**Kick-off: small four-wheel robot chassis**

A firm that rents robot sets to schools needs a new chassis. Pupils lean on it, drop it and run it into walls, and the depot must turn it round quickly between hires. We expect to make 3,000 a year.

**What it carries**
- One 18650 cell, 18.5 mm across and 65 mm long, held inside the chassis.
- The firm's sensor tray on top, fixed by four M3 screws at the corners of a 72 × 80 mm rectangle. The tray has 5 mm free beneath it.
- Cell, boards and tray weigh 300 g together.

**What it must do**
- Reach 0.15 m/s on the level at 6 V, and turn on the spot.
- Climb a 15° ramp of dusty painted wood fully loaded. Friction on rubber can fall to 0.5.
- Clear the desk by at least 12 mm.
- Run from the firm's driver, which steps up the cell's voltage: two motor outputs, 3 to 6 V, 1 A each. It may draw 1.2 W with the wheels running free.
- Allow an optical distance counter to be added later, with a pulse at least every 15 mm of travel.

**Size and mass**
- Without the tray it fits a case pocket 110 × 110 mm and 60 mm deep.
- Under 300 g without payload.

**Hard use**
- A hand presses on the tray with 50 N, shared by the four wheels.
- It falls from a 0.7 m desk and still drives.
- It is used indoors and wiped with alcohol between hires.
- The depot changes a worn drive in 15 minutes with a screwdriver and a soldering iron.

**How we make it**
We are a small maker of teaching kits. Our toolroom builds only moulds that open along one line, without side cores. Assembly is by hand at one bench, without alignment jigs.

## Design

**What the ramp and the turn ask of the wheels**

Chassis and payload weigh about 5.6 N, or 1.4 N a wheel. A 15° ramp needs 5.6 × sin 15° = 1.45 N of push. If only two of the four wheels drive and carry half the weight, dusty wood gives 0.5 × 2.8 × cos 15° = 1.35 N, and the robot slips. All four wheels must drive.

Turning on the spot then needs no steering: the two sides run in opposite directions and the tyres scrub. With friction of 0.8 on a clean desk, a 43 mm wheel with an even share of the weight needs at most 0.8 × 1.4 N × 21.5 mm = 0.024 N m. One motor a side, belted to both wheels, would have to give 0.048 N m. One motor for each wheel keeps the load below the 0.03 N m that I estimate as the rating of a small gearmotor.

**Motors that fit the pocket**

The common plastic hobby gearmotor comes with a 65 mm wheel. Two in line take 130 mm, and one alone is taller than the 60 mm pocket. I choose the N20 size: 12 × 10 mm in section and 24 mm long without its shaft, tail boss and tags. Two lie tail to tail across the chassis, with the wheels directly on their 3 mm D-shafts.

The 6 V, 76 rpm version gives π × 0.043 × 76 / 60 = 0.17 m/s. Four draw 4 × 50 mA × 6 V = 1.2 W running free. Stalled, each takes about 0.4 A, so two in parallel ask 0.8 A of a 1 A output.

The motors hang under their plate, and the brackets that hold them reach 6.5 mm below the axle. A 34 mm wheel would leave 10.5 mm of clearance, which is too little. At 43 mm there is 15 mm. A 48 mm wheelbase leaves 5 mm between tyres.

**Two levels, because the tray is wider than the gap between tyres**

The tyres' inner faces stand 53 mm apart, so a single plate between them can't take a 72 mm hole pattern. I use a 46 × 90 mm motor plate between the wheels and a 90 × 90 mm deck above them.

Four brass M3 spacers join them. Between 20 mm spacers the cell would have 1.5 mm of height to spare. It could roll sideways and chafe on the steel, where it could short and burn. At 25 mm there is room for an insulating holder, and the deck clears the tyre tops by 10.5 mm. The spacers at (±16, 0) and (0, ±40) leave a lane 26.5 mm wide and 74.5 mm long. Both plates also have 3.5 mm holes at (±16, ±40) for tying down leads. They can't take the spacers, because the motor brackets leave no room there for a 6.8 mm screw head.

The holder is two equal halves of nylon, which burns less readily than acetal. Their feet fill the height between the plates, and their ears slip over the spacers at (±16, 0). The cell has 0.15 mm of play all round and 0.5 mm at each end. The 1.2 mm walls stand 1.9 mm off both plates, which lets leads pass. The cell's welded tabs leave sideways through notches, away from the end spacers, and the user must sleeve them.

**Plates that survive a leaning hand**

Acrylic is light, but alcohol crazes it and a fall can crack it. I take stainless 304, laser cut, tumbled and passivated. At 3,000 a year a flat outline doesn't call for press tools.

The weakest section is the midline, where windows and holes leave 33 mm of metal. At worst the two end spacers take the whole press, and the motor plate bends under 25 N × 35.8 mm = 895 N mm. In 1 mm sheet that averages 895 / (33 × 1² / 6) = 163 MPa, below the yield of about 205 MPa, but a fall multiplies it by about five. The motor plate is therefore 2 mm thick, which cuts the press to 41 MPa.

The deck has the same midline, and the tray's screws stand 36 mm from it. In 1 mm sheet the press gives 25 × 36 / (33 × 1² / 6) = 164 MPa, and in 0.8 mm it would be 256 MPa. A 2 mm deck would add 59 g and take the 270 g chassis past 300 g.

**Holding a motor that has no feet**

A moulded acetal saddle clamps each motor to the plate with two M2 screws and nuts. Two ribs with the can's 6 mm radius centre it. Only heels at the ear tips touch the plate. The 0.4 mm gap between them lets the screws set the clamp and be retightened.

I estimate 65 N of clamp at 0.03 N m a screw, still to be tested. Acetal may relax to half of that. Friction alone would then resist about 2 × 0.2 × 32 = 13 N along the axle, less than the 16 N or so that pushes a wheel on. So the gearbox's rear plate sits in a slot between a rib and a lip, with 0.1 mm of play on each face.

There are no jigs, so the bracket has to square the axle itself. Screws in 2.4 mm holes would allow 2.5° of error. Two 1.5 mm pegs in 1.6 mm holes, 24.6 mm apart, hold it to about 0.23°.

**A wheel that goes on by hand**

The hub is moulded acetal with a slit boss. Its flat carries the estimated stall torque of 0.12 N m over about 7.5 mm, at 3 × 120 / (1.12² × 7.5) = 38 MPa. Two short crush ribs take up the play, and a shoulder stops the hub 0.5 mm clear of the gearbox's bush.

Twelve teeth face the motor for the later counter, one every π × 43 / 12 = 11.3 mm. The natural rubber tyre stretches over the rim without glue. It stands 3.3 mm proud of the hub's outer face, which keeps the hub off a wall. The deck's edge is within 0.5 mm of the tyres' outline, so a hard knock reaches the steel too.

Hub, bracket and holder moulds open along one line. So does the tyre's: two tread halves, with a core from which the tyre is peeled.

**Leads, assembly and a change of motor**

Each motor has two solder tags beside a 10 × 20 mm window. The user's leads pass through it and round the cell's holder to the driver, and matching windows in the deck lead to the tray.

1. Lay the motors on their plate, fit brackets and nuts, and drive the M2 screws from the open side.
2. Add the spacers and one half of the cell's holder, lay in the cell, then add the other half and the deck.
3. Stretch the tyres on and push the wheels home. The bracket takes the push.

To change a motor, take off the tray, deck and wheel, lift out the cell in its holder, undo two screws and unsolder two leads. The deck has no driver holes over the bracket screws, so it must come off.

**Check against the brief**

The model doesn't yet have three changes that are needed before release: a bearing for each wheel, shorter windows in the motor plate, and deck windows off the midline.

- **Pocket:** met, 90.1 × 91.0 × 56.7 mm over tyres and screw heads.
- **Mass:** met by estimate, 270 g as drawn. This leaves 300 - 270 = 30 g for wheel bearings, still to be weighed.
- **Cell and tray:** met. The holder keeps the cell from rolling and off the steel, and the 2.2 mm screw heads fit under the tray.
- **Speed:** met, 0.17 m/s running free. By the estimated stall torque, it would take 0.12 × (1 - 0.15 / 0.171) = 0.015 N m of drag a wheel to slow it to 0.15 m/s.
- **Ramp:** torque met, 1.45 N / 4 × 21.5 mm = 0.008 N m a wheel. Grip to be tested.
- **Turning:** to be tested. With even wheel loads the torque stays within the rating. With no suspension, an uneven desk can put half the weight on one wheel, and the torque then passes the rating, at 0.8 × 2.8 N × 21.5 mm = 0.048 N m. The motor's maker must say whether short turns at that torque are allowed.
- **Desk clearance:** met, 15 mm.
- **Supply:** to be tested. At 50 mA a motor the free power equals the 1.2 W limit, with no margin, and the stall current is an estimate. The motor order must cap the free current below 50 mA, to leave room for the wheel bearings' drag.
- **Counter:** pitch met, 11.3 mm. There is no mount for the sensor yet, and reading white teeth is to be tested. A later one can be clamped under the heads of a bracket's two screws, which reach well past their nuts.
- **50 N press:** to be tested. By average stress the plates hold, but the motor shaft's 0.8 mm tail is the weak point. It takes 12.5 × 4.15 / 5.45 = 9.5 N on a 3.15 mm lever, or about 600 MPa, so the motors are ordered with hardened shafts. A hand on one deck corner is worse for the deck, because the corner overhangs the spacers by about 43 mm; that stress must still be worked out.
- **0.7 m fall:** missed by the sum, and I expect the gearbox to suffer first. Stopped over even the full 15 mm of clearance, each wheel takes 5.6 × 700 / (4 × 15) = 65 N. That puts about 600 × 65 / 12.5 = 3,100 MPa in the shaft's tail, beyond hardened steel. In the plates' worst case the same blow puts 41 × 65 / 12.5 = 213 MPa in the motor plate, just past its yield, so it may stay slightly bent. In 1 mm sheet it would be 163 × 65 / 12.5 = 848 MPa. The plate's windows must shrink to 16 mm long, for 213 × 33 / 41 = 171 MPa. The 1 mm deck may bend too: a 250 g tray would load it with 2.45 × 700 / 15 = 114 N, over twice the press, or 164 × 114 / 50 = 374 MPa. Its windows must move off the midline, for 374 × 33 / 73 = 169 MPa. Before release each wheel needs its own bearing on the bracket, so that the shaft only turns it; this costs width and mass and must be drop-tested, together with the new windows.
- **Walls:** the fall governs. At its own speed the robot brings 0.5 × 0.57 × 0.17² = 0.008 J to a wall, against 5.6 × 0.7 = 3.9 J.
- **Alcohol wiping:** met by the plates, acetal and nylon, to be tested on the tyres and on the black steel screws, which may spot. The open gearboxes must stay dry and free of fluff.
- **15-minute change:** to be timed. The deck's holes are plain, so the tray's screws need nuts, which must be held by hand from below.
- **Volume, moulds and bench:** moulds met as drawn, volume to be timed. There are no side cores or alignment jigs. Whether one bench can assemble 3,000 a year isn't shown until a chassis has been timed. The wheel bearings will lie across the opening line of the bracket's mould, so it must still be shown that they need no side core.

design.py (build123d, millimetres) builds the pieces and their assembly, and ends with product, the parts list, where each made piece names the folder of its shop programs. Its other words: bodies: what moves as one, the first standing still; joins: how the copies of a body hold; joints: a tree, each at 0 in the pose drawn; couples: gears, screws, belts and cables; cables: drawn only; order: each copy with the way it comes from, and how far; show: about six seconds of the product at work; carries: the load of its use; yearly: how many are made in a year; spec: the ratings, loads, sizes and flows of such a product; drives: what moves each axis; tools: tool points with their payload. Part 1 of 2:

FILE: design.py
from math import acos, atan, cos, degrees, radians, sin, sqrt, tan

from build123d import *


# Plates
SHEET, MOTOR_SHEET = 1, 2  # the deck, and the motor plate, which takes the wheels' blows
DECK_WIDTH = 90
PLATE_WIDTH = 46
PLATE_LENGTH = 90
PLATE_CORNER = 3
CENTRE_HOLE = 10
WINDOW_WIDTH, WINDOW_LENGTH, WINDOW_CORNER = 10, 20, 3
WINDOW_Y = 23
M3_HOLE = 3.5
M2_HOLE = 2.4
HOLE_X, HOLE_Y = 16, 40
OUTER_HOLE_X = 36

# Standoffs, catalogue spacers tapped M3 at both ends, and their screws
STANDOFF_LENGTH = 25
STANDOFF_FLATS = 4.7
STANDOFF_CHAMFER = 0.3
M3, M3_PITCH, M3_TAP_DRILL = 3, 0.5, 2.5
THREAD_DEPTH, DRILL_DEPTH, THREAD_MOUTH = 6.5, 8, 3.4
DRILL_POINT = 118
M3_SCREW_LENGTH = 6
FLANGE_D, FLANGE_HEIGHT = 6.8, 0.6
DOME_D, HEAD_HEIGHT = 5.4, 2.2

# Cell holder, two equal halves round an 18650 cell, 18.5 x 65
CELL_BORE, CELL_ROOM = 18.8, 66
HOLDER_WALL, HOLDER_WIDTH, HOLDER_LENGTH = 1.2, 22, 70
HOLDER_DRAFT = 0.5
HOLDER_FOOT, HOLDER_FOOT_Y = 1.6, 4  # the feet stand clear of the plates' windows
HOLDER_EAR_WIDTH, HOLDER_EAR_HEIGHT, HOLDER_EAR_HOLE = 9, 3, 5.8  # the ears slip over two standoffs
TAB_NOTCH_WIDTH, TAB_NOTCH_DEPTH, TAB_NOTCH_Y = 2, 2, 32.3  # the cell's welded tabs leave sideways

# Axles
WHEELBASE = 48
TRACK = 71.6
GEARBOX_FACE_X = 31.7

# Motor bracket; its seat takes an N20 gearmotor, 12 x 10
BRACKET_WIDTH, BRACKET_HEIGHT = 14.4, 11.5
BRACKET_EDGE = 0.5
BRACKET_DRAFT = 0.5
BOLT_X, BOLT_SPAN = 15.7, 18.6
EAR_RADIUS, EAR_HEIGHT = 4.1, 3.4
CLAMP_GAP, HEEL_SPAN = 0.4, 22.6  # only a heel at each ear's tip stands on the plate; the gap between them stays open, so the screws set the clamp and can take it up
PEG_D, PEG_HOLE, PEG_SPAN, PEG_LENGTH, PEG_LEAD_IN = 1.5, 1.6, 24.6, 0.8, 0.3  # a peg under each heel squares the axle to the plate
CRADLE_RIB = 1  # two ribs with the can's own radius press on its round shoulders and centre it
WALL_PLAY, ROOF_PLAY, SEAT_CORNER = 0.25, 0.15, 0.4  # walls and roof stay clear of the motor
SLOT_PLAY = 0.1  # on each face of the gearbox's rear plate, which lies between the front rib and the lip
LIP = 0.8  # it keeps the motor from sliding out; the saddle runs 1.3 past the plate's edge to carry it
LIP_DEPTH, LIP_PLAY, LIP_LEAD_IN = 1.5, 0.2, 0.3
NUT_FLATS, NUT_HEIGHT = 4, 1.6  # ISO 4032 M2
NUT_POCKET_FLATS, NUT_POCKET_DEPTH = 4.1, 1.4
M2, M2_SCREW_LENGTH = 2, 10
M2_HEAD_D, M2_HEAD_HEIGHT = 4, 1.6  # ISO 7045

# Hub; z = 0 is the middle of the wheel, and +z points away from the motor
HUB_WIDTH = 13.4
HUB_DRAFT = 1
DRUM_D, DRUM_BORE = 26.6, 21.6
WEB, WEB_FILLET = 2, 0.6
RIM_D, RIM_WIDTH = 35, 8.2
RIM_FLANGE, LUG_WIDTH, LUG_BEVEL = 1.2, 3.8, 1.2
TEETH, TOOTH_WIDTH, TOOTH_LENGTH, TOOTH_EDGE = 12, 3, 5.2, 0.4
RIBS, RIB_WIDTH, RIB_HEIGHT = 6, 1.2, 2.4
BOSS_D, BOSS_Z = 7.5, -2.9
SLIT_WIDTH, SLIT_REACH = 1, 7.6
BORE_PLAY = 0.1  # round the N20's 3 mm D-shaft
GRIP_RIB_D, GRIP_RIB_BITE, GRIP_RIB_ANGLE = 0.5, 0.08, 50  # a crush rib on each lip of the slit presses the shaft on its flat
GRIP_RIB_LENGTH = 1  # short and fine, so that they flatten and the wheel goes on with about 16 N, which the gearbox bears
PILOT_D, BORE_LEAD_IN, BORE_RAMP = 3.2, 0.2, 0.6

# Tyre
TYRE_D, TYRE_WIDTH = 43, 18.5
SEAM_WIDTH, SEAM_HEIGHT = 0.5, 0.2
TIE_WIDTH, TIE_HEIGHT = 0.9, 0.8  # the seam crosses each groove as a low bar
CROWN_DROP, SHOULDER_RADIUS = 1.5, 2.5
MOUTH_D, MOUTH_DEPTH, MOUTH_TAPER = 29.2, 3.4, 0.2
GROOVES, GROOVE_WIDTH, GROOVE_DEPTH = 20, 2.5, 1.6
GROOVE_FLANK, GROOVE_SWING, GROOVE_DROP = 14, 0.9, 1.2
CHANNEL_WIDTH, CHANNEL_CORNER = 9.6, 1  # wider than the rim, to thin the shoulders
BEAD_TOE = 0.5  # rounded, to slip over the mould's core and the rim
TYRE_STRETCH = 0.025  # its beads and channel are this much under the hub's diameters

# N20 gearmotor; z = 0 is the gearbox's face, and the shaft points to +z
MOTOR_WIDTH, MOTOR_FLATS = 12, 10
GEARBOX_LENGTH, MOTOR_LENGTH = 9, 15
REAR_PLATE, MIDDLE_PLATE, FRONT_PLATE = 0.7, 0.6, 0.8
MIDDLE_PLATE_Z = -5.8
GEARBOX_CORNER = 0.6
POST_D, POST_X, POST_Y = 2.6, 4.3, 3.3
POST_SHOULDER_D = 3  # behind the middle plate, which rests on it
NOTCH_X, NOTCH_Y, NOTCH_CORNER = -1.5, 0.7, 1  # the middle plate's open corner, for the first gear's long pinion
POST_SPIGOT = 2
M1_6, FACE_HOLE_SPAN = 1.6, 9
SMALL_SCREW_D, SMALL_HEAD_D, SMALL_HEAD_HEIGHT, SMALL_SCREW_LENGTH = 1.4, 2.5, 0.5, 1.5
BUSH_D, BUSH_SEAT, BUSH_HEIGHT = 4, 3.6, 0.7
SHAFT_D, SHAFT_FLAT, SHAFT_LENGTH, FLAT_START = 3, 2.5, 10, 1.95  # the N20's catalogue shaft
SPINDLE_D, GEAR_SEAT_D = 0.8, 2
RUNNING_PLAY, END_PLAY = 0.04, 0.05

# Gear train: four spur stages between the centre line and two pins
MODULE, PRESSURE_ANGLE, BACKLASH = 0.15, 20, 0.02
PINION_SHIFT = 0.35
MOTOR_PINION_TEETH, FIRST_WHEEL_TEETH = 12, 36
PINION_TEETH, WHEEL_TEETH = 10, 38
PIN_D, PIN_ANGLE = 0.7, 214
GEAR_SLEEVE_D = 1.15
GEAR_FACE, OUTPUT_GEAR_FACE = 0.9, 1.5
FIRST_WHEEL_Z, SECOND_WHEEL_Z, THIRD_WHEEL_Z = -7.5, -5, -3.7
GEAR_OVERLAP = 0.1

# Motor
CAN_WALL, CAN_NOSE_D = 0.5, 4
DIMPLE_SPAN, DIMPLE_LENGTH, DIMPLE_WIDTH, DIMPLE_DEPTH = 4.2, 5, 0.9, 0.2  # two pressed grooves in each flat, under the bracket
CAP_HEIGHT, CAP_BOSS_D, CAP_BOSS_HEIGHT = 1.3, 4.6, 0.8
CAP_SKIRT, CAP_WALL = 1.8, 0.6
KEY_WIDTH, KEY_LENGTH, KEY_SINK = 1.4, 0.9, 0.3
MAGNET_BORE, MAGNET_WIDTH, MAGNET_LENGTH = 8.2, 6.8, 7.6
ROTOR_SHAFT_D, ROTOR_BUSH_D, ROTOR_BUSH_LENGTH = 1, 2.6, 1.2
POLES, CORE_D, CORE_LENGTH, CORE_Z = 3, 7.8, 6.4, -15
CORE_HUB_D, POLE_WIDTH, SHOE_DEPTH, SLOT_MOUTH = 2.4, 1.2, 0.7, 1.2
COIL_BUILD, COIL_FROM, COIL_TO = 0.8, 1.3, 2.7
COMMUTATOR_D, COMMUTATOR_COLLAR, COMMUTATOR_SLOT = 1.8, 3.2, 0.15
WASHER_D, WASHER_HEIGHT = 2.2, 0.3
BRUSH_THICKNESS, BRUSH_WIDTH, BRUSH_Z, BRUSH_PRESS = 0.1, 1, -21.8, 0.03
TAG_SPAN, TAG_WIDTH, TAG_THICKNESS, TAG_HEIGHT = 8.6, 1.5, 0.2, 1.2
CAPACITOR_D, CAPACITOR_LENGTH, CAPACITOR_Y = 2.2, 3.8, -3.4
LEAD_D, LEAD_BEND, SOLDER_D = 0.45, 2.2, 1.9

# What follows from the sizes
DECK_Z = HEAD_HEIGHT
STANDOFF_Z = DECK_Z + SHEET
PLATE_Z = STANDOFF_Z + STANDOFF_LENGTH
MOUNT_Z = PLATE_Z + MOTOR_SHEET
AXLE_Z = MOUNT_Z + MOTOR_FLATS / 2
STANDOFF_PLACES = [(0, -HOLE_Y), (HOLE_X, 0), (0, HOLE_Y), (-HOLE_X, 0)]
SLOT_BACK = GEARBOX_FACE_X - GEARBOX_LENGTH - BOLT_X - SLOT_PLAY
SLOT_FRONT = SLOT_BACK + REAR_PLATE + 2 * SLOT_PLAY
BRACKET_BACK, BRACKET_FRONT = -EAR_RADIUS, SLOT_FRONT + LIP
BRACKET_LENGTH = BRACKET_FRONT - BRACKET_BACK
WHEEL_OFFSET = TRACK / 2 - GEARBOX_FACE_X
HUB_FACE_Z = SHAFT_LENGTH - WHEEL_OFFSET  # flush with the shaft's end
HUB_STOP_Z = FLAT_START - WHEEL_OFFSET
GRIP_END_Z = HUB_STOP_Z + GRIP_RIB_LENGTH
TOOTH_TIP_Z = HUB_FACE_Z - HUB_WIDTH
CROWN_RADIUS = TYRE_D / 2 - SEAM_HEIGHT
CAN_FRONT_Z = -GEARBOX_LENGTH
CAP_FACE_Z = CAN_FRONT_Z - MOTOR_LENGTH
CAN_END_Z = CAP_FACE_Z + CAP_HEIGHT
FRONT_BUSH_Z = CAN_FRONT_Z + REAR_PLATE - ROTOR_BUSH_LENGTH
REAR_BUSH_Z = CAN_END_Z - ROTOR_BUSH_LENGTH
CAPACITOR_Z = CAP_FACE_Z - CAPACITOR_D / 2
OUTPUT_GEAR_Z = -FRONT_PLATE - END_PLAY - OUTPUT_GEAR_FACE
POST_PLACES = [(POST_X, POST_Y), (-POST_X, -POST_Y)]
GEAR_CENTRES = MODULE * (PINION_TEETH + WHEEL_TEETH) / 2
FIRST_PIN = (GEAR_CENTRES * cos(radians(PIN_ANGLE)), -GEAR_CENTRES * sin(radians(PIN_ANGLE)))
THIRD_PIN = (-FIRST_PIN[0], -FIRST_PIN[1])
FIRST_RATIO = FIRST_WHEEL_TEETH / MOTOR_PINION_TEETH
STAGE_RATIO = WHEEL_TEETH / PINION_TEETH

# Each wheel: its side, its end, and how far it stands turned
WHEELS = {"front left": (-1, -1, 5), "front right": (1, -1, -1), "rear right": (1, 1, 72), "rear left": (-1, 1, 3)}

ON_Z = (Align.CENTER, Align.CENTER, Align.MIN)
UNDER_Z = (Align.CENTER, Align.CENTER, Align.MAX)


def level(z):
    return Plane.XY.offset(z)


def polar(radius, angle):
    return radius * cos(radians(angle)), radius * sin(radians(angle))


# ---------------------------------------------------------------- frame


def plate_outline(width):
    """What both plates share: windows for the leads, the centre hole, standoff holes and spare holes."""
    with BuildSketch() as outline:
        RectangleRounded(width, PLATE_LENGTH, PLATE_CORNER)
        Circle(CENTRE_HOLE / 2, mode=Mode.SUBTRACT)
        with GridLocations(0, 2 * WINDOW_Y, 1, 2):
            RectangleRounded(WINDOW_WIDTH, WINDOW_LENGTH, WINDOW_CORNER, mode=Mode.SUBTRACT)
        with Locations(*STANDOFF_PLACES):
            Circle(M3_HOLE / 2, mode=Mode.SUBTRACT)
        with GridLocations(2 * HOLE_X, 2 * HOLE_Y, 2, 2):
            Circle(M3_HOLE / 2, mode=Mode.SUBTRACT)
    return outline.sketch


def make_deck():
    with BuildPart() as deck:
        extrude(plate_outline(DECK_WIDTH), SHEET)
        with GridLocations(2 * OUTER_HOLE_X, 2 * HOLE_Y, 2, 2):
            Hole(M3_HOLE / 2)
    return deck.part


def make_motor_plate():
    with BuildPart() as plate:
        extrude(plate_outline(PLATE_WIDTH), MOTOR_SHEET)
        with GridLocations(2 * BOLT_X, WHEELBASE, 2, 2):
            with GridLocations(0, BOLT_SPAN, 1, 2):
                Hole(M2_HOLE / 2)
            with GridLocations(0, PEG_SPAN, 1, 2):
                Hole(PEG_HOLE / 2)
    return plate.part


def make_standoff():
    """Hexagon spacer M3 x 25, female at both ends."""
    corner = STANDOFF_FLATS / 2 / cos(radians(30))
    land = corner - STANDOFF_CHAMFER
    point = M3_TAP_DRILL / 2 / tan(radians(DRILL_POINT / 2))
    with BuildPart() as standoff:
        with BuildSketch():
            RegularPolygon(STANDOFF_FLATS / 2, 6, major_radius=False)
        extrude(amount=STANDOFF_LENGTH / 2)
        with BuildSketch(Plane.XZ):
            # Chamfered corners
            Polygon((land, 0), (land + 1, 0), (land + 1, 1), align=None)
            # Tapped M3, with a countersunk mouth
            Polygon((0, 0), (THREAD_MOUTH / 2, 0), (M3 / 2, (THREAD_MOUTH - M3) / 2), (M3 / 2, THREAD_DEPTH),
                    (M3_TAP_DRILL / 2, THREAD_DEPTH), (M3_TAP_DRILL / 2, DRILL_DEPTH), (0, DRILL_DEPTH + point), align=None)
        revolve(axis=Axis.Z, mode=Mode.SUBTRACT)
        mirror(about=level(STANDOFF_LENGTH / 2))
    return standoff.part


def holder_section(radius):
    """A half-disc under the cell's axis."""
    with BuildSketch(Plane.XZ) as section:
        with Locations((0, STANDOFF_LENGTH / 2)):
            Circle(radius)
            Rectangle(3 * radius, 2 * radius, align=(Align.CENTER, Align.MAX), mode=Mode.INTERSECT)
    return section.sketch


def make_cell_holder_half():
    """z = 0 is the plate's face; the cell's axis lies in the rim, where the two halves meet."""
    rim = STANDOFF_LENGTH / 2
    with BuildPart() as room:
        extrude(holder_section(CELL_BORE / 2), CELL_ROOM, both=True)
        with BuildSketch(level(rim)):
            Rectangle(2 * CELL_BORE, CELL_ROOM)
        extrude(amount=-rim, taper=HOLDER_DRAFT, mode=Mode.INTERSECT)
    with BuildPart() as half:
        extrude(holder_section(CELL_BORE / 2 + HOLDER_WALL), HOLDER_LENGTH / 2 - 0.5, both=True)
        # Feet, at the ends and in the middle
        with BuildSketch(level(rim)):
            for span in (2 * HOLDER_FOOT_Y, HOLDER_LENGTH - HOLDER_FOOT):
                with GridLocations(0, span, 1, 2):
                    Rectangle(HOLDER_WIDTH, HOLDER_FOOT)
        extrude(amount=-rim, taper=HOLDER_DRAFT)
        # Ears
        with BuildSketch(level(rim)):
            SlotCenterToCenter(2 * HOLE_X, HOLDER_EAR_WIDTH)
        extrude(amount=-HOLDER_EAR_HEIGHT, taper=HOLDER_DRAFT)
        with GridLocations(2 * HOLE_X, 0, 2, 1):
            Hole(HOLDER_EAR_HOLE / 2)
        # Room for the cell and its tabs
        add(room.part, mode=Mode.SUBTRACT)
        with Locations((0, 0, rim)):
            with GridLocations(0, 2 * TAB_NOTCH_Y, 1, 2):
                Box(2 * HOLDER_WIDTH, TAB_NOTCH_WIDTH, 2 * TAB_NOTCH_DEPTH, mode=Mode.SUBTRACT)
    return half.part


def bracket_body():
    """The ears and the saddle, solid."""
    with BuildPart() as saddle:
        with BuildSketch():
            with Locations((BRACKET_BACK + BRACKET_LENGTH / 2, 0)):
                Rectangle(BRACKET_LENGTH, BRACKET_WIDTH)
        extrude(amount=BRACKET_HEIGHT, taper=BRACKET_DRAFT)
        fillet(saddle.edges() - saddle.edges().group_by(Axis.Z)[0], BRACKET_EDGE)
    with BuildPart() as body:
        with BuildSketch():
            SlotCenterToCenter(BOLT_SPAN, 2 * EAR_RADIUS, rotation=90)
        extrude(amount=EAR_HEIGHT, taper=BRACKET_DRAFT)
        fillet(body.faces().sort_by(Axis.Z)[-1].edges(), BRACKET_EDGE)
        add(saddle.part)
    return body.part


def bracket_seat():
    """The room under the bracket. Two ribs cradle the can; the front rib and the lip hold the gearbox's rear plate between them."""
    radius, axle = MOTOR_WIDTH / 2, MOTOR_FLATS / 2
    half, roof, lip_z = radius + WALL_PLAY, MOTOR_FLATS + ROOF_PLAY, MOTOR_FLATS - LIP_DEPTH
    slope = tan(radians(BRACKET_DRAFT))
    foot = half + roof * slope
    with BuildPart() as seat:
        # The cradles' opening, which widens below the axle to lead the can in
        with BuildSketch(Plane.YZ.offset(SLOT_BACK)):
            with BuildLine():
                flank = Polyline((0, 0), (foot, 0), (radius, axle))
                arc = RadiusArc(flank @ 1, (sqrt(radius**2 - (roof - axle) ** 2), roof), -radius)
                Line(arc @ 1, (0, roof))
                mirror(about=Plane.YZ)
            make_face()
        extrude(amount=-BRACKET_LENGTH)
        # Cored out between the ribs, and the slot for the rear plate
        with BuildSketch(level(roof)):
            for start, end in ((BRACKET_BACK + CRADLE_RIB, SLOT_BACK - CRADLE_RIB), (SLOT_BACK, SLOT_FRONT)):
                with Locations(((start + end) / 2, 0)):
                    Rectangle(end - start, 2 * half)
        pockets = extrude(amount=-roof, taper=-BRACKET_DRAFT, mode=Mode.PRIVATE)
        for pocket in pockets.solids():
            add(pocket.fillet(SEAT_CORNER, pocket.edges().group_by(Axis.Z)[-1].filter_by(Axis.X)))
        # Under the lip, which is arched over the gearbox's post and its first wheel
        with BuildSketch(Plane.YZ.offset(SLOT_FRONT)):
            Trapezoid(2 * foot, lip_z, 90 - BRACKET_DRAFT, align=(Align.CENTER, Align.MIN))
            with Locations((0, axle)):
                with Locations(POST_PLACES[0]):
                    Circle(POST_SHOULDER_D / 2 + LIP_PLAY)
                with Locations(FIRST_PIN):
                    Circle(MODULE * (FIRST_WHEEL_TEETH + 2) / 2 + LIP_PLAY)
        extrude(amount=2 * LIP)
        with BuildSketch(Plane.XZ):
            with Locations((SLOT_FRONT, lip_z)):
                RegularPolygon(LIP_LEAD_IN, 4)
        extrude(amount=half, both=True)
        # The gap between the heels
        Box(2 * BRACKET_LENGTH, HEEL_SPAN, CLAMP_GAP, align=ON_Z)
    return seat.part


def make_bracket():
    """z = 0 is the motor plate's face, x = 0 on the line of the screws; +x points to the wheel."""
    with BuildPart() as bracket:
        add(bracket_body())
        add(bracket_seat(), mode=Mode.SUBTRACT)
        # Nut pockets and screw holes
        with BuildSketch(level(EAR_HEIGHT - NUT_POCKET_DEPTH)):
            with GridLocations(0, BOLT_SPAN, 1, 2):
                RegularPolygon(NUT_POCKET_FLATS / 2, 6, major_radius=False)
        extrude(amount=NUT_POCKET_DEPTH, taper=-BRACKET_DRAFT, mode=Mode.SUBTRACT)
        with GridLocations(0, BOLT_SPAN, 1, 2):
            Hole(M2_HOLE / 2)
        # Pegs
        with GridLocations(0, PEG_SPAN, 1, 2):
            Cylinder(PEG_D / 2, PEG_LENGTH, align=UNDER_Z)
        chamfer(bracket.edges().group_by(Axis.Z)[0], PEG_LEAD_IN)
    return bracket.part


# ---------------------------------------------------------------- wheel


def d_section(radius, flat_play):
    """A hole of that radius for the D-shaft, with its flat toward -x."""
    with BuildSketch() as section:
        Circle(radius)
        split(bisect_by=Plane.YZ.offset(SHAFT_D / 2 - SHAFT_FLAT - flat_play))
    return section.sketch


def hub_rim():
    """A thin flange with staggered lugs on its two sides, which the tyre is stretched over."""
    inside = DRUM_D / 2 - 0.4
    with BuildPart() as rim:
        Cylinder(RIM_D / 2 + 1, RIM_FLANGE)
        Hole(inside)
        for side, stagger in ((-1, 0), (1, 180 / TEETH)):
            with BuildSketch():
                with PolarLocations(inside - 0.2, TEETH, start_angle=stagger):
                    Rectangle(RIM_D / 2 + 1 - inside, LUG_WIDTH, align=(Align.MIN, Align.CENTER))
            extrude(amount=side * RIM_WIDTH / 2, taper=HUB_DRAFT)
        with BuildSketch(Plane.XZ):
            end = RIM_D / 2 - RIM_WIDTH / 2 * tan(radians(HUB_DRAFT))
            Polygon((0, 0), (RIM_D / 2, 0), (end, RIM_WIDTH / 2 - LUG_BEVEL), (end - LUG_BEVEL, RIM_WIDTH / 2), (0, RIM_WIDTH / 2), align=None)
            mirror(about=Plane.XZ)
        revolve(axis=Axis.Z, mode=Mode.INTERSECT)
    return rim.part


def make_hub():
    slope = tan(radians(HUB_DRAFT))
    drum, bore, web_z = DRUM_D / 2, DRUM_BORE / 2, HUB_FACE_Z - WEB
    with BuildPart() as hub:
        # Boss, web and drum
        with BuildSketch(Plane.XZ) as section:
            roots = [(BOSS_D / 2 + (web_z - BOSS_Z) * slope, web_z), (bore - (web_z - TOOTH_TIP_Z) * slope, web_z)]
            Polygon((0, BOSS_Z), (BOSS_D / 2, BOSS_Z), *roots, (bore, TOOTH_TIP_Z), (drum + TOOTH_TIP_Z * slope, TOOTH_TIP_Z),
                    (drum, 0), (drum - HUB_FACE_Z * slope, HUB_FACE_Z), (0, HUB_FACE_Z), align=None)
            fillet([section.vertices().sort_by_distance(root)[0] for root in roots], WEB_FILLET)
        revolve(axis=Axis.Z)
        # Gaps between the teeth
        with BuildSketch(level(TOOTH_TIP_Z + TOOTH_LENGTH)):
            with PolarLocations(0, TEETH):
                near, far = bore - 1, drum + 1
                Polygon((near, TOOTH_WIDTH / 2), (far, TOOTH_WIDTH / 2),
                        *[Vector(r, -TOOTH_WIDTH / 2).rotate(Axis.Z, 360 / TEETH) for r in (far, near)], align=None)
        extrude(amount=-TOOTH_LENGTH, taper=-HUB_DRAFT, mode=Mode.SUBTRACT)
        fillet(hub.edges().group_by(Axis.Z)[0], TOOTH_EDGE)
        add(hub_rim())
        # Ribs
        with BuildSketch(level(web_z)):
            with PolarLocations((BOSS_D + DRUM_BORE) / 4, RIBS, start_angle=180 / RIBS):
                Rectangle((DRUM_BORE - BOSS_D) / 2 + 1, RIB_WIDTH)
        extrude(amount=-RIB_HEIGHT, taper=HUB_DRAFT)
        # A round pilot, whose floor stops on the end of the shaft's flat and keeps the boss off the bush
        with Locations((0, 0, BOSS_Z)):
            Cylinder(PILOT_D / 2, HUB_STOP_Z - BOSS_Z, align=ON_Z, mode=Mode.SUBTRACT)
            Cone(PILOT_D / 2 + 2 * BORE_LEAD_IN, PILOT_D / 2, 2 * BORE_LEAD_IN, align=ON_Z, mode=Mode.SUBTRACT)
        # D-bore with its two crush ribs and its ramp, and the slit that lets the boss spring
        shaft_room = d_section((SHAFT_D + BORE_PLAY) / 2, 0)
        with BuildSketch(level(HUB_STOP_Z)):
            add(shaft_room)
            with Locations(*[polar((SHAFT_D + GRIP_RIB_D) / 2 - GRIP_RIB_BITE, way * GRIP_RIB_ANGLE) for way in (-1, 1)]):
                Circle(GRIP_RIB_D / 2, mode=Mode.SUBTRACT)
        extrude(amount=GRIP_RIB_LENGTH, mode=Mode.SUBTRACT)
        extrude(level(GRIP_END_Z) * shaft_room, HUB_WIDTH, mode=Mode.SUBTRACT)
        extrude(level(HUB_STOP_Z) * d_section(PILOT_D / 2, BORE_LEAD_IN / 2), 2 * BORE_RAMP,
                taper=degrees(atan(BORE_LEAD_IN / BORE_RAMP)), mode=Mode.SUBTRACT)
        Box(SLIT_REACH, SLIT_WIDTH, 2 * HUB_WIDTH, align=(Align.MIN, Align.CENTER, Align.CENTER), mode=Mode.SUBTRACT)
    return hub.part


def tyre_section(crown, drop, shoulder, width, seam_width, seam_height):
    """A crowned section from the axis to the tread, with the seam round its middle."""
    half = width / 2
    with BuildSketch(Plane.XZ) as section:
        with BuildLine():
            tread = ThreePointArc((crown - drop, -half), (crown, 0), (crown - drop, half))
            Polyline(tread @ 1, (0, half), (0, -half), tread @ 0)
        make_face()
        if shoulder:
            fillet(section.vertices().group_by(Axis.X)[-1], shoulder)
        with Locations((crown, 0)):
            Rectangle(2 * seam_height, seam_width)
    return section.sketch


def tyre_room():
    """The inside of the tyre: two mouths, two beads on the drum, and the channel for the rim between them."""
    half, bead, floor = TYRE_WIDTH / 2, (1 - TYRE_STRETCH) * DRUM_D / 2, (1 - TYRE_STRETCH) * RIM_D / 2
    channel_corner, bead_toe = (floor, CHANNEL_WIDTH / 2), (bead, RIM_WIDTH / 2)
    with BuildPart() as room:
        with BuildSketch(Plane.XZ) as section:
            Polygon((0, 0), (floor, 0), channel_corner, bead_toe, (bead, half - MOUTH_DEPTH),
                    (MOUTH_D / 2 - MOUTH_TAPER, half - MOUTH_DEPTH), (MOUTH_D / 2, half), (0, half), align=None)
            fillet(section.vertices().sort_by_distance(channel_corner)[0], CHANNEL_CORNER)
            fillet(section.vertices().sort_by_distance(bead_toe)[0], BEAD_TOE)
            mirror(about=Plane.XZ)
        revolve(axis=Axis.Z)
    return room.part


def groove_outline(radius):
    """The S shape of one tread groove at that radius; it narrows toward its floor."""
    half = TYRE_WIDTH / 2 + 0.2
    width = GROOVE_WIDTH - (TYRE_D - 2 * radius) * tan(radians(GROOVE_FLANK))
    with BuildSketch(Plane.YZ.offset(radius)) as outline:
        with BuildLine():
            ends = [ThreePointArc((edge, 0), (edge + way * GROOVE_SWING, way * half / 2), (edge, way * half)) @ 1
                    for edge in (-width / 2, width / 2) for way in (-1, 1)]
            Line(ends[0], ends[2])
            Line(ends[1], ends[3])
        make_face()
    return outline.sketch


def tread_groove():
    """One groove; its floor is crowned less than the tread, so that it runs out in the shoulders."""
    with BuildPart() as groove:
        loft([groove_outline(TYRE_D / 2 - 3.5), groove_outline(TYRE_D / 2 + 0.5)], ruled=True)
        revolve(tyre_section(CROWN_RADIUS - GROOVE_DEPTH, GROOVE_DROP, 0, TYRE_WIDTH + 1, TIE_WIDTH, TIE_HEIGHT), Axis.Z, mode=Mode.SUBTRACT)
    return groove.part


def make_tyre():
    with BuildPart() as tyre:
        revolve(tyre_section(CROWN_RADIUS, CROWN_DROP, SHOULDER_RADIUS, TYRE_WIDTH, SEAM_WIDTH, SEAM_HEIGHT), Axis.Z)
        groove = tread_groove()
        with PolarLocations(0, GROOVES):
            add(groove, mode=Mode.SUBTRACT)
        add(tyre_room(), mode=Mode.SUBTRACT)
    return tyre.part


# ---------------------------------------------------------------- screws and nuts


def cross_recess(span, depth):
    """A Phillips recess, sunk from z = 0."""
    with BuildPart() as recess:
        with BuildSketch():
            Rectangle(span, span / 4)
            Rectangle(span / 4, span)
            RegularPolygon(0.38 * span, 4)
        Cone(span / 6, span / 2, depth, align=UNDER_Z)
        extrude(amount=-depth, mode=Mode.INTERSECT)
    return recess.part


def make_standoff_screw():
    """Washer-head screw M3 x 6, cross recess."""
    with BuildPart() as screw:
        with BuildSketch(Plane.XZ):
            with BuildLine():
                side = Polyline((0, HEAD_HEIGHT), (0, -M3_SCREW_LENGTH), (M3 / 2 - 0.35, -M3_SCREW_LENGTH), (M3 / 2, 0.35 - M3_SCREW_LENGTH),
                                (M3 / 2, 0), (FLANGE_D / 2, 0), (FLANGE_D / 2, FLANGE_HEIGHT), (DOME_D / 2, FLANGE_HEIGHT))
                top = Line((0, HEAD_HEIGHT), (DOME_D / 4, HEAD_HEIGHT))
                TangentArc(top @ 1, side @ 1, tangent=(1, -0.2))
            make_face()
        revolve(axis=Axis.Z)
        with Locations((0, 0, HEAD_HEIGHT)):
            add(cross_recess(3.4, 1.7), mode=Mode.SUBTRACT)
    return screw.part


def make_bracket_screw():
    """ISO 7045 M2 x 10."""
    with BuildPart() as screw:
        Cylinder(M2_HEAD_D / 2, M2_HEAD_HEIGHT, align=ON_Z)
        fillet(screw.edges().sort_by(Axis.Z)[-1], 0.85)
        Cylinder(M2 / 2, M2_SCREW_LENGTH, align=UNDER_Z)
        chamfer(screw.edges().sort_by(Axis.Z)[0], 0.24)
        with Locations((0, 0, M2_HEAD_HEIGHT)):
            add(cross_recess(2.1, 1.1), mode=Mode.SUBTRACT)
    return screw.part


def make_bracket_nut():
    """ISO 4032 M2."""
    with BuildPart() as nut:
        Cylinder(NUT_FLATS / 2 + 0.35, NUT_HEIGHT, align=ON_Z)
        chamfer(nut.edges().filter_by(GeomType.CIRCLE), 0.3)
        with BuildSketch():
            RegularPolygon(NUT_FLATS / 2, 6, major_radius=False)
            Circle(M2 / 2, mode=Mode.SUBTRACT)
        extrude(amount=NUT_HEIGHT, mode=Mode.INTERSECT)
    return nut.part


# ---------------------------------------------------------------- gearmotor: motor


def can_section(inset=0):
    """The N20 section, a circle with two flats."""
    with BuildSketch() as section:
        Circle(MOTOR_WIDTH / 2 - inset)
        Rectangle(MOTOR_WIDTH, MOTOR_FLATS - 2 * inset, mode=Mode.INTERSECT)
    return section.sketch


def make_motor_can():
    with BuildPart() as can:
        extrude(level(CAN_END_Z) * can_section(), CAN_FRONT_Z - CAN_END_Z)
        fillet(can.faces().sort_by(Axis.Z)[-1].edges(), CAN_WALL)
        extrude(level(CAN_END_Z) * can_section(CAN_WALL), CAN_FRONT_Z - CAN_WALL - CAN_END_Z, mode=Mode.SUBTRACT)
        # The nose centres the gearbox and holds the front bush
        with Locations((0, 0, CAN_FRONT_Z)):
            Cylinder(CAN_NOSE_D / 2, REAR_PLATE, align=ON_Z)
        Hole(ROTOR_BUSH_D / 2, 2 * MOTOR_LENGTH)
        with Locations((0, 0, CAN_FRONT_Z)):
            with GridLocations(FACE_HOLE_SPAN, 0, 2, 1):
                Cylinder(SMALL_SCREW_D / 2, CAN_WALL, align=UNDER_Z, mode=Mode.SUBTRACT)
        # A notch in each flat for the cap's key
        with Locations((0, 0, CAN_END_Z)):
            Box(KEY_WIDTH, MOTOR_WIDTH, KEY_LENGTH, align=ON_Z, mode=Mode.SUBTRACT)
        # The grooves that space the magnets
        for face, mode in ((MOTOR_FLATS / 2 - CAN_WALL, Mode.ADD), (MOTOR_FLATS / 2, Mode.SUBTRACT)):
            with BuildSketch(Plane.XZ.offset(face), Plane.XZ.offset(-face)):
                with Locations((0, CORE_Z)):
                    with GridLocations(DIMPLE_SPAN, 0, 2, 1):
                        SlotOverall(DIMPLE_LENGTH, DIMPLE_WIDTH, rotation=90)
            extrude(amount=DIMPLE_DEPTH, both=True, mode=mode)
    return can.part


def make_end_cap():
    with BuildPart() as cap:
        extrude(level(CAP_FACE_Z) * can_section(), CAP_HEIGHT)
        # Skirt inside the can, round the brushes
        extrude(level(CAN_END_Z) * can_section(CAN_WALL), CAP_SKIRT)
        with Locations((0, 0, CAN_END_Z)):
            Box(KEY_WIDTH, MOTOR_FLATS, KEY_LENGTH, align=ON_Z)
            with GridLocations(0, MOTOR_FLATS, 1, 2):
                Box(KEY_WIDTH, 2 * KEY_SINK, 2 * CAP_HEIGHT, mode=Mode.SUBTRACT)
        extrude(level(CAN_END_Z) * can_section(CAN_WALL + CAP_WALL), CAP_SKIRT, mode=Mode.SUBTRACT)
        # Bearing boss with a shallow dish
        with Locations((0, 0, CAP_FACE_Z)):
            Cylinder(CAP_BOSS_D / 2, CAP_BOSS_HEIGHT, align=UNDER_Z)
            Cylinder(ROTOR_BUSH_D / 4, CAP_BOSS_HEIGHT, mode=Mode.SUBTRACT)
        with Locations((0, 0, CAP_FACE_Z - CAP_BOSS_HEIGHT)):
            Cylinder(ROTOR_BUSH_D / 2, 0.2, align=ON_Z, mode=Mode.SUBTRACT)
        with Locations((0, 0, REAR_BUSH_Z)):
            Cylinder(ROTOR_BUSH_D / 2, ROTOR_BUSH_LENGTH, align=ON_Z, mode=Mode.SUBTRACT)
        # Slots for the tags
        with Locations((0, 0, CAP_FACE_Z)):
            with GridLocations(TAG_SPAN, 0, 2, 1):
                Box(TAG_THICKNESS, TAG_WIDTH, CAP_HEIGHT, align=ON_Z, mode=Mode.SUBTRACT)
    return cap.part


def make_magnet():
    with BuildPart() as magnet:
        with BuildSketch(level(CORE_Z)):
            Circle(MOTOR_WIDTH / 2 - CAN_WALL)
            Circle(MAGNET_BORE / 2, mode=Mode.SUBTRACT)
            Rectangle(MOTOR_WIDTH, MAGNET_WIDTH, align=(Align.MIN, Align.CENTER), mode=Mode.INTERSECT)
        extrude(amount=MAGNET_LENGTH / 2, both=True)
    return magnet.part


def solder_bead():
    with BuildPart() as bead:
        Sphere(SOLDER_D / 2)
        split(bisect_by=level(TAG_HEIGHT / 2), keep=Keep.BOTTOM)
    return bead.part


def make_brush():
    """A solder tag, and the leaf that it holds against the commutator."""
    leaf_y = COMMUTATOR_D / 2 - BRUSH_PRESS
    with BuildPart() as brush:
        with BuildSketch(Plane.YZ.offset(TAG_SPAN / 2)):
            with Locations((0, CAP_FACE_Z - TAG_HEIGHT)):
                RectangleRounded(TAG_WIDTH, BRUSH_Z - CAP_FACE_Z + TAG_HEIGHT, 0.5, align=(Align.CENTER, Align.MIN))
            with Locations((0, BRUSH_Z)):
                Rectangle(2 * (leaf_y + BRUSH_THICKNESS), BRUSH_WIDTH)
        extrude(amount=TAG_THICKNESS / 2, both=True)
        # The bead of solder on the tag, and the eye that the capacitor's lead enters
        with Locations((TAG_SPAN / 2, 0, CAP_FACE_Z - TAG_HEIGHT / 2)):
            add(solder_bead())
        with Locations((TAG_SPAN / 2, 0, CAPACITOR_Z)):
            Cylinder(LEAD_D / 2, SOLDER_D, rotation=(90, 0, 0), mode=Mode.SUBTRACT)
        with Locations((TAG_SPAN / 2, leaf_y, BRUSH_Z)):
            Box(TAG_SPAN / 2 + COMMUTATOR_D / 2, BRUSH_THICKNESS, BRUSH_WIDTH, align=(Align.MAX, Align.MIN, Align.CENTER))
    return brush.part


def make_rotor_bush():
    with BuildPart() as bush:
        Cylinder(ROTOR_BUSH_D / 2, ROTOR_BUSH_LENGTH, align=ON_Z)
        Hole((ROTOR_SHAFT_D + RUNNING_PLAY) / 2)
    return bush.part


def make_rotor_shaft():
    with BuildPart() as shaft:
        with BuildSketch(level(CAP_FACE_Z)):
            Circle(ROTOR_SHAFT_D / 2)
        extrude(amount=FIRST_WHEEL_Z + GEAR_FACE + GEAR_OVERLAP - CAP_FACE_Z)
    return shaft.part


def make_rotor_core():
    """A stack of three-pole laminations."""
    with BuildPart() as core:
        with BuildSketch(level(CORE_Z)):
            Circle(CORE_D / 2)
            Circle(CORE_D / 2 - SHOE_DEPTH, mode=Mode.SUBTRACT)
            with PolarLocations(CORE_D / 2, POLES, start_angle=180 / POLES):
                Rectangle(4 * SHOE_DEPTH, SLOT_MOUTH, mode=Mode.SUBTRACT)
            with PolarLocations(0, POLES):
                Rectangle((CORE_D - SHOE_DEPTH) / 2, POLE_WIDTH, align=(Align.MIN, Align.CENTER))
            Circle(CORE_HUB_D / 2)
            Circle(ROTOR_SHAFT_D / 2, mode=Mode.SUBTRACT)
        extrude(amount=CORE_LENGTH / 2, both=True)
    return core.part


def make_coil():
    with BuildPart() as coil:
        with BuildSketch(Plane.YZ.offset(COIL_FROM)):
            with Locations((0, CORE_Z)):
                RectangleRounded(POLE_WIDTH + 2 * COIL_BUILD, CORE_LENGTH + 2 * COIL_BUILD, COIL_BUILD)
                Rectangle(POLE_WIDTH, CORE_LENGTH, mode=Mode.SUBTRACT)
        extrude(amount=COIL_TO - COIL_FROM)
    return coil.part


def make_commutator():
    """Three segments on a collar; the tapered nose spreads the brushes as it goes in."""
    nose_z, collar_z = CAN_END_Z + END_PLAY, CORE_Z - CORE_LENGTH / 2 - COIL_BUILD
    with BuildPart() as commutator:
        with BuildSketch(level(nose_z)):
            Circle(COMMUTATOR_D / 2)
        extrude(amount=collar_z - nose_z)
        chamfer(commutator.edges().sort_by(Axis.Z)[0], 0.25)
        with Locations((0, 0, nose_z)):
            with PolarLocations(COMMUTATOR_D / 2, POLES):
                Box(2 * COMMUTATOR_SLOT, COMMUTATOR_SLOT, collar_z - nose_z, align=ON_Z, mode=Mode.SUBTRACT)
        with Locations((0, 0, collar_z)):
            Cylinder(COMMUTATOR_COLLAR / 2, COIL_BUILD, align=UNDER_Z)
        Hole(ROTOR_SHAFT_D / 2, 2 * MOTOR_LENGTH)
    return commutator.part


def make_thrust_washer():
    with BuildPart() as washer:
        with BuildSketch(level(FRONT_BUSH_Z - END_PLAY)):
            Circle(WASHER_D / 2)
            Circle(ROTOR_SHAFT_D / 2, mode=Mode.SUBTRACT)
        extrude(amount=-WASHER_HEIGHT)
    return washer.part


def make_capacitor():
    with BuildPart() as capacitor:
        with Locations((0, CAPACITOR_Y, CAPACITOR_Z)):
            Cylinder(CAPACITOR_D / 2, CAPACITOR_LENGTH, rotation=(0, 90, 0))
        fillet(capacitor.edges().filter_by(GeomType.CIRCLE), 0.6)
    return capacitor.part


def make_capacitor_lead():
    """A lead from the capacitor's end along +x, bent round to its tag."""
    with BuildPart() as lead:
        with BuildLine() as path:
            FilletPolyline((CAPACITOR_LENGTH / 2, CAPACITOR_Y, 0), (TAG_SPAN / 2, CAPACITOR_Y, 0), (TAG_SPAN / 2, SOLDER_D / 3, 0), radius=LEAD_BEND)
        with BuildSketch(Plane(path.line @ 0, z_dir=(1, 0, 0))):
            Circle(LEAD_D / 2)
        sweep()
    return lead.part


# ---------------------------------------------------------------- gearmotor: gearbox


def gearbox_plate(z, post_hole, post_corner=GEARBOX_CORNER):
    """The outline of a gearbox plate, with the holes for the posts and the first pin."""
    with BuildSketch(level(z)) as outline:
        corners = Rectangle(MOTOR_WIDTH, MOTOR_FLATS).vertices()
        for corner in corners:
            fillet(outline.vertices().sort_by_distance(corner)[0], post_corner if corner.X * corner.Y > 0 else GEARBOX_CORNER)
        with Locations(*POST_PLACES):
            Circle(post_hole / 2, mode=Mode.SUBTRACT)
        with Locations(FIRST_PIN):
            Circle(PIN_D / 2, mode=Mode.SUBTRACT)
    return outline.sketch


def make_rear_plate():
    with BuildPart() as plate:
        extrude(gearbox_plate(CAN_FRONT_Z, POST_SPIGOT), REAR_PLATE)
        Hole(CAN_NOSE_D / 2, GEARBOX_LENGTH)
        with GridLocations(FACE_HOLE_SPAN, 0, 2, 1):
            Hole(SMALL_SCREW_D / 2, GEARBOX_LENGTH)
        # Stamping notches in the long edges
        with GridLocations(0, MOTOR_FLATS, 1, 2):
            Hole(0.5, GEARBOX_LENGTH)
    return plate.part


def make_middle_plate():
    with BuildPart() as plate:
        extrude(gearbox_plate(MIDDLE_PLATE_Z, POST_D, MOTOR_FLATS / 2 - POST_Y), MIDDLE_PLATE)
        Hole((SPINDLE_D + RUNNING_PLAY) / 2, GEARBOX_LENGTH)
        with Locations(THIRD_PIN):
            Hole(PIN_D / 2, GEARBOX_LENGTH)
        # The first gear's long pinion passes through the open corner
        with BuildSketch(level(MIDDLE_PLATE_Z)):
            with Locations((NOTCH_X, NOTCH_Y)):
                RectangleRounded(MOTOR_WIDTH, MOTOR_FLATS, NOTCH_CORNER, align=(Align.MAX, Align.MIN))
        extrude(amount=MIDDLE_PLATE, mode=Mode.SUBTRACT)
    return plate.part


def make_front_plate():
    with BuildPart() as plate:
        extrude(gearbox_plate(-FRONT_PLATE, SMALL_SCREW_D), FRONT_PLATE)
        Hole(BUSH_SEAT / 2, FRONT_PLATE)
        with Locations(THIRD_PIN):
            Hole(PIN_D / 2, FRONT_PLATE)
        with Locations(*POST_PLACES):
            Hole(SMALL_HEAD_D / 2, SMALL_HEAD_HEIGHT)
        # The N20's two M1.6 face holes, unused here
        with GridLocations(FACE_HOLE_SPAN, 0, 2, 1):
            Hole(M1_6 / 2, FRONT_PLATE)
    return plate.part


def make_post():
    with BuildPart() as post:
        with Locations((0, 0, CAN_FRONT_Z + REAR_PLATE)):
            Cylinder(POST_D / 2, GEARBOX_LENGTH - REAR_PLATE - FRONT_PLATE, align=ON_Z)
            Cylinder(POST_SHOULDER_D / 2, MIDDLE_PLATE_Z - CAN_FRONT_Z - REAR_PLATE, align=ON_Z)
            Cylinder(POST_SPIGOT / 2, REAR_PLATE, align=UNDER_Z)
        Hole(SMALL_SCREW_D / 2, 2 * SMALL_SCREW_LENGTH)
    return post.part


def make_gearbox_screw():
    """M1.4, cross recess."""
    with BuildPart() as screw:
        Cylinder(SMALL_HEAD_D / 2, SMALL_HEAD_HEIGHT, align=ON_Z)
        chamfer(screw.edges().sort_by(Axis.Z)[-1], 0.15)
        Cylinder(SMALL_SCREW_D / 2, SMALL_SCREW_LENGTH, align=UNDER_Z)
        with Locations((0, 0, SMALL_HEAD_HEIGHT)):
            add(cross_recess(1.5, 0.6), mode=Mode.SUBTRACT)
    return screw.part


def make_long_pin():
    with BuildPart() as pin:
        Cylinder(PIN_D / 2, GEARBOX_LENGTH, align=UNDER_Z)
    return pin.part


def make_short_pin():
    with BuildPart() as pin:
        Cylinder(PIN_D / 2, -MIDDLE_PLATE_Z, align=UNDER_Z)
    return pin.part


def make_output_bush():
    with BuildPart() as bush:
        Cylinder(BUSH_D / 2, BUSH_HEIGHT, align=ON_Z)
        Cylinder(BUSH_SEAT / 2, FRONT_PLATE, align=UNDER_Z)
        Hole((SHAFT_D + RUNNING_PLAY) / 2)
    return bush.part


def gear_outline(teeth, z):
    """Involute teeth, one of them on +x. Pinions are shifted out, and their wheels in by as much."""
    shift = PINION_SHIFT if teeth <= MOTOR_PINION_TEETH else -PINION_SHIFT
    pitch = MODULE * teeth / 2
    base = pitch * cos(radians(PRESSURE_ANGLE))
    root, tip = pitch + MODULE * (shift - 1.25), pitch + MODULE * (shift + 0.95)

    def half_tooth(radius):
        involute = lambda r: degrees(tan(acos(base / r)) - acos(base / r))
        thickness = 90 / teeth + degrees((MODULE * shift * tan(radians(PRESSURE_ANGLE)) - BACKLASH / 4) / pitch)
        return thickness + involute(pitch) - involute(max(radius, base))

    radii = (root, (max(root, base) + tip) / 2, tip)
    edges = []
    for tooth in range(teeth):
        middle = 360 * tooth / teeth
        rise = [polar(r, middle - half_tooth(r)) for r in radii]
        fall = [polar(r, middle + half_tooth(r)) for r in reversed(radii)]
        next_root = polar(root, middle + 360 / teeth - half_tooth(root))
        edges += [Edge.make_three_point_arc(*rise), Edge.make_line(rise[-1], fall[0]), Edge.make_three_point_arc(*fall), Edge.make_line(fall[-1], next_root)]
    return level(z) * Face(Wire(edges))


def compound_gear(teeth, wheel_z, pinion_end, sleeve_from, sleeve_to, pin):
    """A wheel and a pinion on one sleeve, which runs free on its pin between two faces."""
    with BuildPart() as gear:
        extrude(gear_outline(teeth, wheel_z), GEAR_FACE)
        extrude(gear_outline(PINION_TEETH, wheel_z + GEAR_FACE), pinion_end - wheel_z - GEAR_FACE)
        with Locations((0, 0, sleeve_from + END_PLAY)):
            Cylinder(GEAR_SLEEVE_D / 2, sleeve_to - sleeve_from - 2 * END_PLAY, align=ON_Z)
        Hole((pin + RUNNING_PLAY) / 2, GEARBOX_LENGTH)
    return gear.part


def make_motor_pinion():
    with BuildPart() as pinion:
        extrude(gear_outline(MOTOR_PINION_TEETH, FIRST_WHEEL_Z - GEAR_OVERLAP), GEAR_FACE + 2 * GEAR_OVERLAP)
        Hole(ROTOR_SHAFT_D / 2, GEARBOX_LENGTH)
    return pinion.part


def make_first_gear():
    return compound_gear(FIRST_WHEEL_TEETH, FIRST_WHEEL_Z, SECOND_WHEEL_Z + GEAR_FACE + GEAR_OVERLAP, CAN_FRONT_Z + REAR_PLATE, -FRONT_PLATE, PIN_D)


def make_second_gear():
    return compound_gear(WHEEL_TEETH, SECOND_WHEEL_Z, THIRD_WHEEL_Z + GEAR_FACE + GEAR_OVERLAP, MIDDLE_PLATE_Z + MIDDLE_PLATE, OUTPUT_GEAR_Z, SPINDLE_D)


def make_third_gear():
    return compound_gear(WHEEL_TEETH, THIRD_WHEEL_Z, -FRONT_PLATE - END_PLAY, MIDDLE_PLATE_Z + MIDDLE_PLATE, -FRONT_PLATE, PIN_D)


def make_output_gear():
    with BuildPart() as gear:
        extrude(gear_outline(WHEEL_TEETH, OUTPUT_GEAR_Z), OUTPUT_GEAR_FACE)
        Hole(GEAR_SEAT_D / 2, GEARBOX_LENGTH)
    return gear.part


def make_output_shaft():
    """3 mm D-shaft. The hub stops at the end of its flat; its tail carries the second gear."""
    with BuildPart() as shaft:
        with BuildSketch(level(SHAFT_LENGTH)):
            Circle(SHAFT_D / 2)
        extrude(amount=OUTPUT_GEAR_Z + OUTPUT_GEAR_FACE - SHAFT_LENGTH)
        chamfer(shaft.edges().sort_by(Axis.Z)[-1], 0.2)
        with Locations((SHAFT_D / 2 - SHAFT_FLAT, 0, FLAT_START)):
            Box(SHAFT_D, SHAFT_D, SHAFT_LENGTH, align=(Align.MAX, Align.CENTER, Align.MIN), mode=Mode.SUBTRACT)
        with Locations((0, 0, OUTPUT_GEAR_Z)):
            Cylinder(GEAR_SEAT_D / 2, OUTPUT_GEAR_FACE, align=ON_Z)
            Cylinder(SPINDLE_D / 2, OUTPUT_GEAR_Z - MIDDLE_PLATE_Z, align=UNDER_Z)
    return shaft.part


# ---------------------------------------------------------------- places


def meshed(angle, teeth, bearing, other_teeth):
    """The angle of the gear that lies in the direction bearing from a gear at angle, with its teeth in mesh."""
    return bearing + 180 + (180 - teeth * (angle - bearing)) / other_teeth


def drive_places(side, end, turned):
    """Where the bracket, the motor and each turning part of one drive stand."""
    facing = Rot(0, 0, 0 if side > 0 else 180)
    motor = Pos(side * GEARBOX_FACE_X, end * WHEELBASE / 2, AXLE_Z) * facing * Plane.YZ.location
    third = meshed(turned, WHEEL_TEETH, 180 - PIN_ANGLE, PINION_TEETH)
    second = meshed(third, WHEEL_TEETH, -PIN_ANGLE, PINION_TEETH)
    first = meshed(second, WHEEL_TEETH, -PIN_ANGLE, PINION_TEETH)
    rotor = meshed(first, FIRST_WHEEL_TEETH, 180 - PIN_ANGLE, MOTOR_PINION_TEETH)
    return {
        "bracket": Pos(side * BOLT_X, end * WHEELBASE / 2, MOUNT_Z) * facing,
        "motor": motor,
        "output": motor * Rot(0, 0, turned),
        "wheel": motor * Rot(0, 0, turned) * Pos(0, 0, WHEEL_OFFSET),
        "third gear": motor * Pos(*THIRD_PIN) * Rot(0, 0, third),
        "second gear": motor * Rot(0, 0, second),
        "first gear": motor * Pos(*FIRST_PIN) * Rot(0, 0, first),
        "rotor": motor * Rot(0, 0, rotor),
    }


DRIVES = [drive_places(*wheel) for wheel in WHEELS.values()]


def copies(piece, on, *places):
    """A copy of the piece at each of the places, in each of the four drives."""
    return [drive[on] * place * piece for drive in DRIVES for place in places or [Location()]]

if __name__ == "__main__":
    standoff, standoff_screw, holder_half = make_standoff(), make_standoff_screw(), make_cell_holder_half()
    flipped, opposite = Rot(180, 0, 0), (Location(), Rot(0, 0, 180))
    bolts = [Pos(0, -BOLT_SPAN / 2), Pos(0, BOLT_SPAN / 2)]
    gearbox_screws = [*[Pos(x, y, -SMALL_HEAD_HEIGHT) for x, y in POST_PLACES], *[turn * Pos(FACE_HOLE_SPAN / 2, 0, CAN_FRONT_Z + REAR_PLATE) for turn in opposite]]
    assembly = Compound(children=[
        Pos(0, 0, PLATE_Z) * make_motor_plate(),  # Motor plate-1
        Pos(0, 0, DECK_Z) * make_deck(),  # Deck-1
        *[Pos(x, y, STANDOFF_Z) * standoff for x, y in STANDOFF_PLACES],  # Standoff
        *[Pos(x, y, MOUNT_Z) * standoff_screw for x, y in STANDOFF_PLACES],  # Standoff screw
        *[Pos(x, y, DECK_Z) * flipped * standoff_screw for x, y in STANDOFF_PLACES],  # Standoff screw
        *[place * holder_half for place in (Pos(0, 0, PLATE_Z) * flipped, Pos(0, 0, STANDOFF_Z))],  # Cell holder half
        *copies(make_bracket(), "bracket"),  # Motor bracket
        *copies(make_bracket_screw(), "bracket", *[bolt * Pos(0, 0, -MOTOR_SHEET) * flipped for bolt in bolts]),  # Bracket screw
        *copies(make_bracket_nut(), "bracket", *[bolt * Pos(0, 0, EAR_HEIGHT - NUT_POCKET_DEPTH) for bolt in bolts]),  # Bracket nut
        *copies(make_hub(), "wheel"),  # Hub
        *copies(make_tyre(), "wheel"),  # Tyre
        *copies(make_motor_can(), "motor"),  # Motor can
        *copies(make_end_cap(), "motor"),  # End cap
        *copies(make_magnet(), "motor", *opposite),  # Magnet
        *copies(make_brush(), "motor", *opposite),  # Brush
        *copies(make_rotor_bush(), "motor", Pos(0, 0, FRONT_BUSH_Z), Pos(0, 0, REAR_BUSH_Z)),  # Rotor bush
        *copies(make_capacitor(), "motor"),  # Capacitor
        *copies(make_capacitor_lead(), "motor", Pos(0, 0, CAPACITOR_Z), Pos(0, 0, CAPACITOR_Z) * Rot(0, 180, 0)),  # Capacitor lead
        *copies(make_rotor_shaft(), "rotor"),  # Rotor shaft
        *copies(make_rotor_core(), "rotor"),  # Rotor core
        *copies(make_coil(), "rotor", *PolarLocations(0, POLES)),  # Coil
        *copies(make_commutator(), "rotor"),  # Commutator
        *copies(make_thrust_washer(), "rotor"),  # Thrust washer
        *copies(make_motor_pinion(), "rotor"),  # Motor pinion
        *copies(make_rear_plate(), "motor"),  # Gearbox rear plate
        *copies(make_middle_plate(), "motor"),  # Gearbox middle plate
        *copies(make_front_plate(), "motor"),  # Gearbox front plate
        *copies(make_post(), "motor", *[Pos(*place) for place in POST_PLACES]),  # Gearbox post
        *copies(make_gearbox_screw(), "motor", *gearbox_screws),  # Gearbox screw
        *copies(make_long_pin(), "motor", Pos(*FIRST_PIN)),  # Long gear pin
        *copies(make_short_pin(), "motor", Pos(*THIRD_PIN)),  # Short gear pin
        *copies(make_output_bush(), "motor"),  # Output bush
        *copies(make_first_gear(), "first gear"),  # First gear
        *copies(make_second_gear(), "second gear"),  # Second gear
        *copies(make_third_gear(), "third gear"),  # Third gear
        *copies(make_output_gear(), "output"),  # Output gear
        *copies(make_output_shaft(), "output"),  # Output shaft
    ])

# ---------------------------------------------------------------- product

GEARMOTOR = "N20 gearmotor 6 V 76 rpm 50 mA, open spur gearbox 165:1, hardened 3 mm D-shaft, with 100 nF capacitor"

# The parts of the bought gearmotor: what each turns with, how many a motor has, material, finish, grams
GEARMOTOR_PARTS = {
    "Motor can": ("frame", 1, "steel DC01", "zinc steel", 2.3),
    "End cap": ("frame", 1, "PA6", "black plastic", 0.2),
    "Magnet": ("frame", 2, "bonded neodymium", "dark grey paint", 0.5),
    "Brush": ("frame", 2, "phosphor bronze", "nickel", 0.04),
    "Rotor bush": ("frame", 2, "sintered bronze", "bronze", 0.04),
    "Capacitor": ("frame", 1, "ceramic", "#e09a30 plastic", 0.06),
    "Capacitor lead": ("frame", 2, "copper", "nickel", 0.01),
    "Gearbox rear plate": ("frame", 1, "brass C260", "brass", 0.6),
    "Gearbox middle plate": ("frame", 1, "brass C260", "brass", 0.45),
    "Gearbox front plate": ("frame", 1, "brass C260", "brass", 0.65),
    "Gearbox post": ("frame", 2, "brass C360", "brass", 0.37),
    "Gearbox screw": ("frame", 4, "cold-heading steel C10C", "nickel", 0.03),
    "Long gear pin": ("frame", 1, "stainless steel 420", "steel", 0.03),
    "Short gear pin": ("frame", 1, "stainless steel 420", "steel", 0.02),
    "Output bush": ("frame", 1, "brass C360", "brass", 0.05),
    "Rotor shaft": ("rotor", 1, "stainless steel 420", "steel", 0.1),
    "Rotor core": ("rotor", 1, "electrical steel M400-50A", "steel", 1.2),
    "Coil": ("rotor", POLES, "copper", "copper", 0.18),
    "Commutator": ("rotor", 1, "copper", "copper", 0.09),
    "Thrust washer": ("rotor", 1, "PTFE", "white plastic", 0.01),
    "Motor pinion": ("rotor", 1, "brass C360", "brass", 0.02),
    "First gear": ("first gear", 1, "case-hardening steel 16MnCr5", "steel", 0.2),
    "Second gear": ("second gear", 1, "case-hardening steel 16MnCr5", "steel", 0.18),
    "Third gear": ("third gear", 1, "case-hardening steel 16MnCr5", "steel", 0.2),
    "Output gear": ("wheel", 1, "case-hardening steel 16MnCr5", "steel", 0.25),
    "Output shaft": ("wheel", 1, "stainless steel 420", "steel", 0.6),
}

# From the wheel back to the rotor: the part, what it meshes with, their ratio, and the two gears
TRAIN = [
    ("third gear", "wheel", STAGE_RATIO, "Third gear", "Output gear"),
    ("second gear", "third gear", STAGE_RATIO, "Second gear", "Third gear"),
    ("first gear", "second gear", STAGE_RATIO, "First gear", "Second gear"),
    ("rotor", "first gear", FIRST_RATIO, "Motor pinion", "First gear"),
]
WHEEL_RPM, RATED_TORQUE, STALL_TORQUE = 76, 0.03, 0.12  # the torques, in N m, are estimates
NUMBERED = list(enumerate(WHEELS, 1))


def named(piece, first, last):
    return [f"{piece}-{n}" for n in range(first, last + 1)]


def gearmotor(n, *bodies):
    """The copies in the nth gearmotor, or those of them that turn with one of the bodies."""
    return [copy for piece, (body, count, *_) in GEARMOTOR_PARTS.items() if body in bodies or not bodies
            for copy in named(piece, (n - 1) * count + 1, n * count)]


def outward(name):
    return [WHEELS[name][0], 0, 0]


def run(left, right, seconds):
    return {"move": {f"{name} wheel": left if side < 0 else right for name, (side, _, _) in WHEELS.items()}, "seconds": seconds}


def tapped(start, end):
    return {"male": False, "d": M3, "pitch": M3_PITCH, "from": [0, 0, start], "to": [0, 0, end]}


product = {
    "name": "N20 four-wheel-drive robot chassis",
    "yearly": 3000,
    "pieces": {
        "Motor plate": {"folder": "motor_plate", "material": "stainless steel 304", "finish": "stainless steel"},
        "Deck": {"folder": "deck", "material": "stainless steel 304", "finish": "stainless steel"},
        "Standoff": {"bought": "brass hexagon spacer M3x25, female at both ends, 4.7 across flats", "material": "brass C360", "finish": "brass",
                     "threads": [tapped(0, THREAD_DEPTH), tapped(STANDOFF_LENGTH, STANDOFF_LENGTH - THREAD_DEPTH)]},
        "Motor bracket": {"folder": "motor_bracket", "material": "acetal (POM)", "finish": "white plastic"},
        "Hub": {"folder": "hub", "material": "acetal (POM)", "finish": "white plastic"},
        "Tyre": {"folder": "tyre", "material": "rubber NR", "finish": "black rubber"},
        "Cell holder half": {"folder": "cell_holder_half", "material": "PA6", "finish": "black plastic"},
        "Standoff screw": {"bought": "washer-head screw M3x6, cross recess, nickel plated, with nylon locking patch", "material": "cold-heading steel C10C", "finish": "nickel",
                           "threads": [{"male": True, "d": M3, "pitch": M3_PITCH, "from": [0, 0, 0], "to": [0, 0, -M3_SCREW_LENGTH]}]},
        "Bracket screw": {"bought": "ISO7045 M2x10", "finish": "blackened steel"},
        "Bracket nut": {"bought": "ISO4032 M2", "finish": "blackened steel"},
        **{piece: {"bought": GEARMOTOR, "material": material, "finish": finish, "grams": grams}
           for piece, (_, _, material, finish, grams) in GEARMOTOR_PARTS.items()},
    },
    "bodies": {
        "frame": ["Motor plate-1"],
        **{f"{name} wheel": [f"Hub-{n}", f"Tyre-{n}", *gearmotor(n, "wheel")] for n, name in NUMBERED},
        **{f"{name} {part}": gearmotor(n, part) for n, name in NUMBERED for part, *_ in TRAIN},
    },
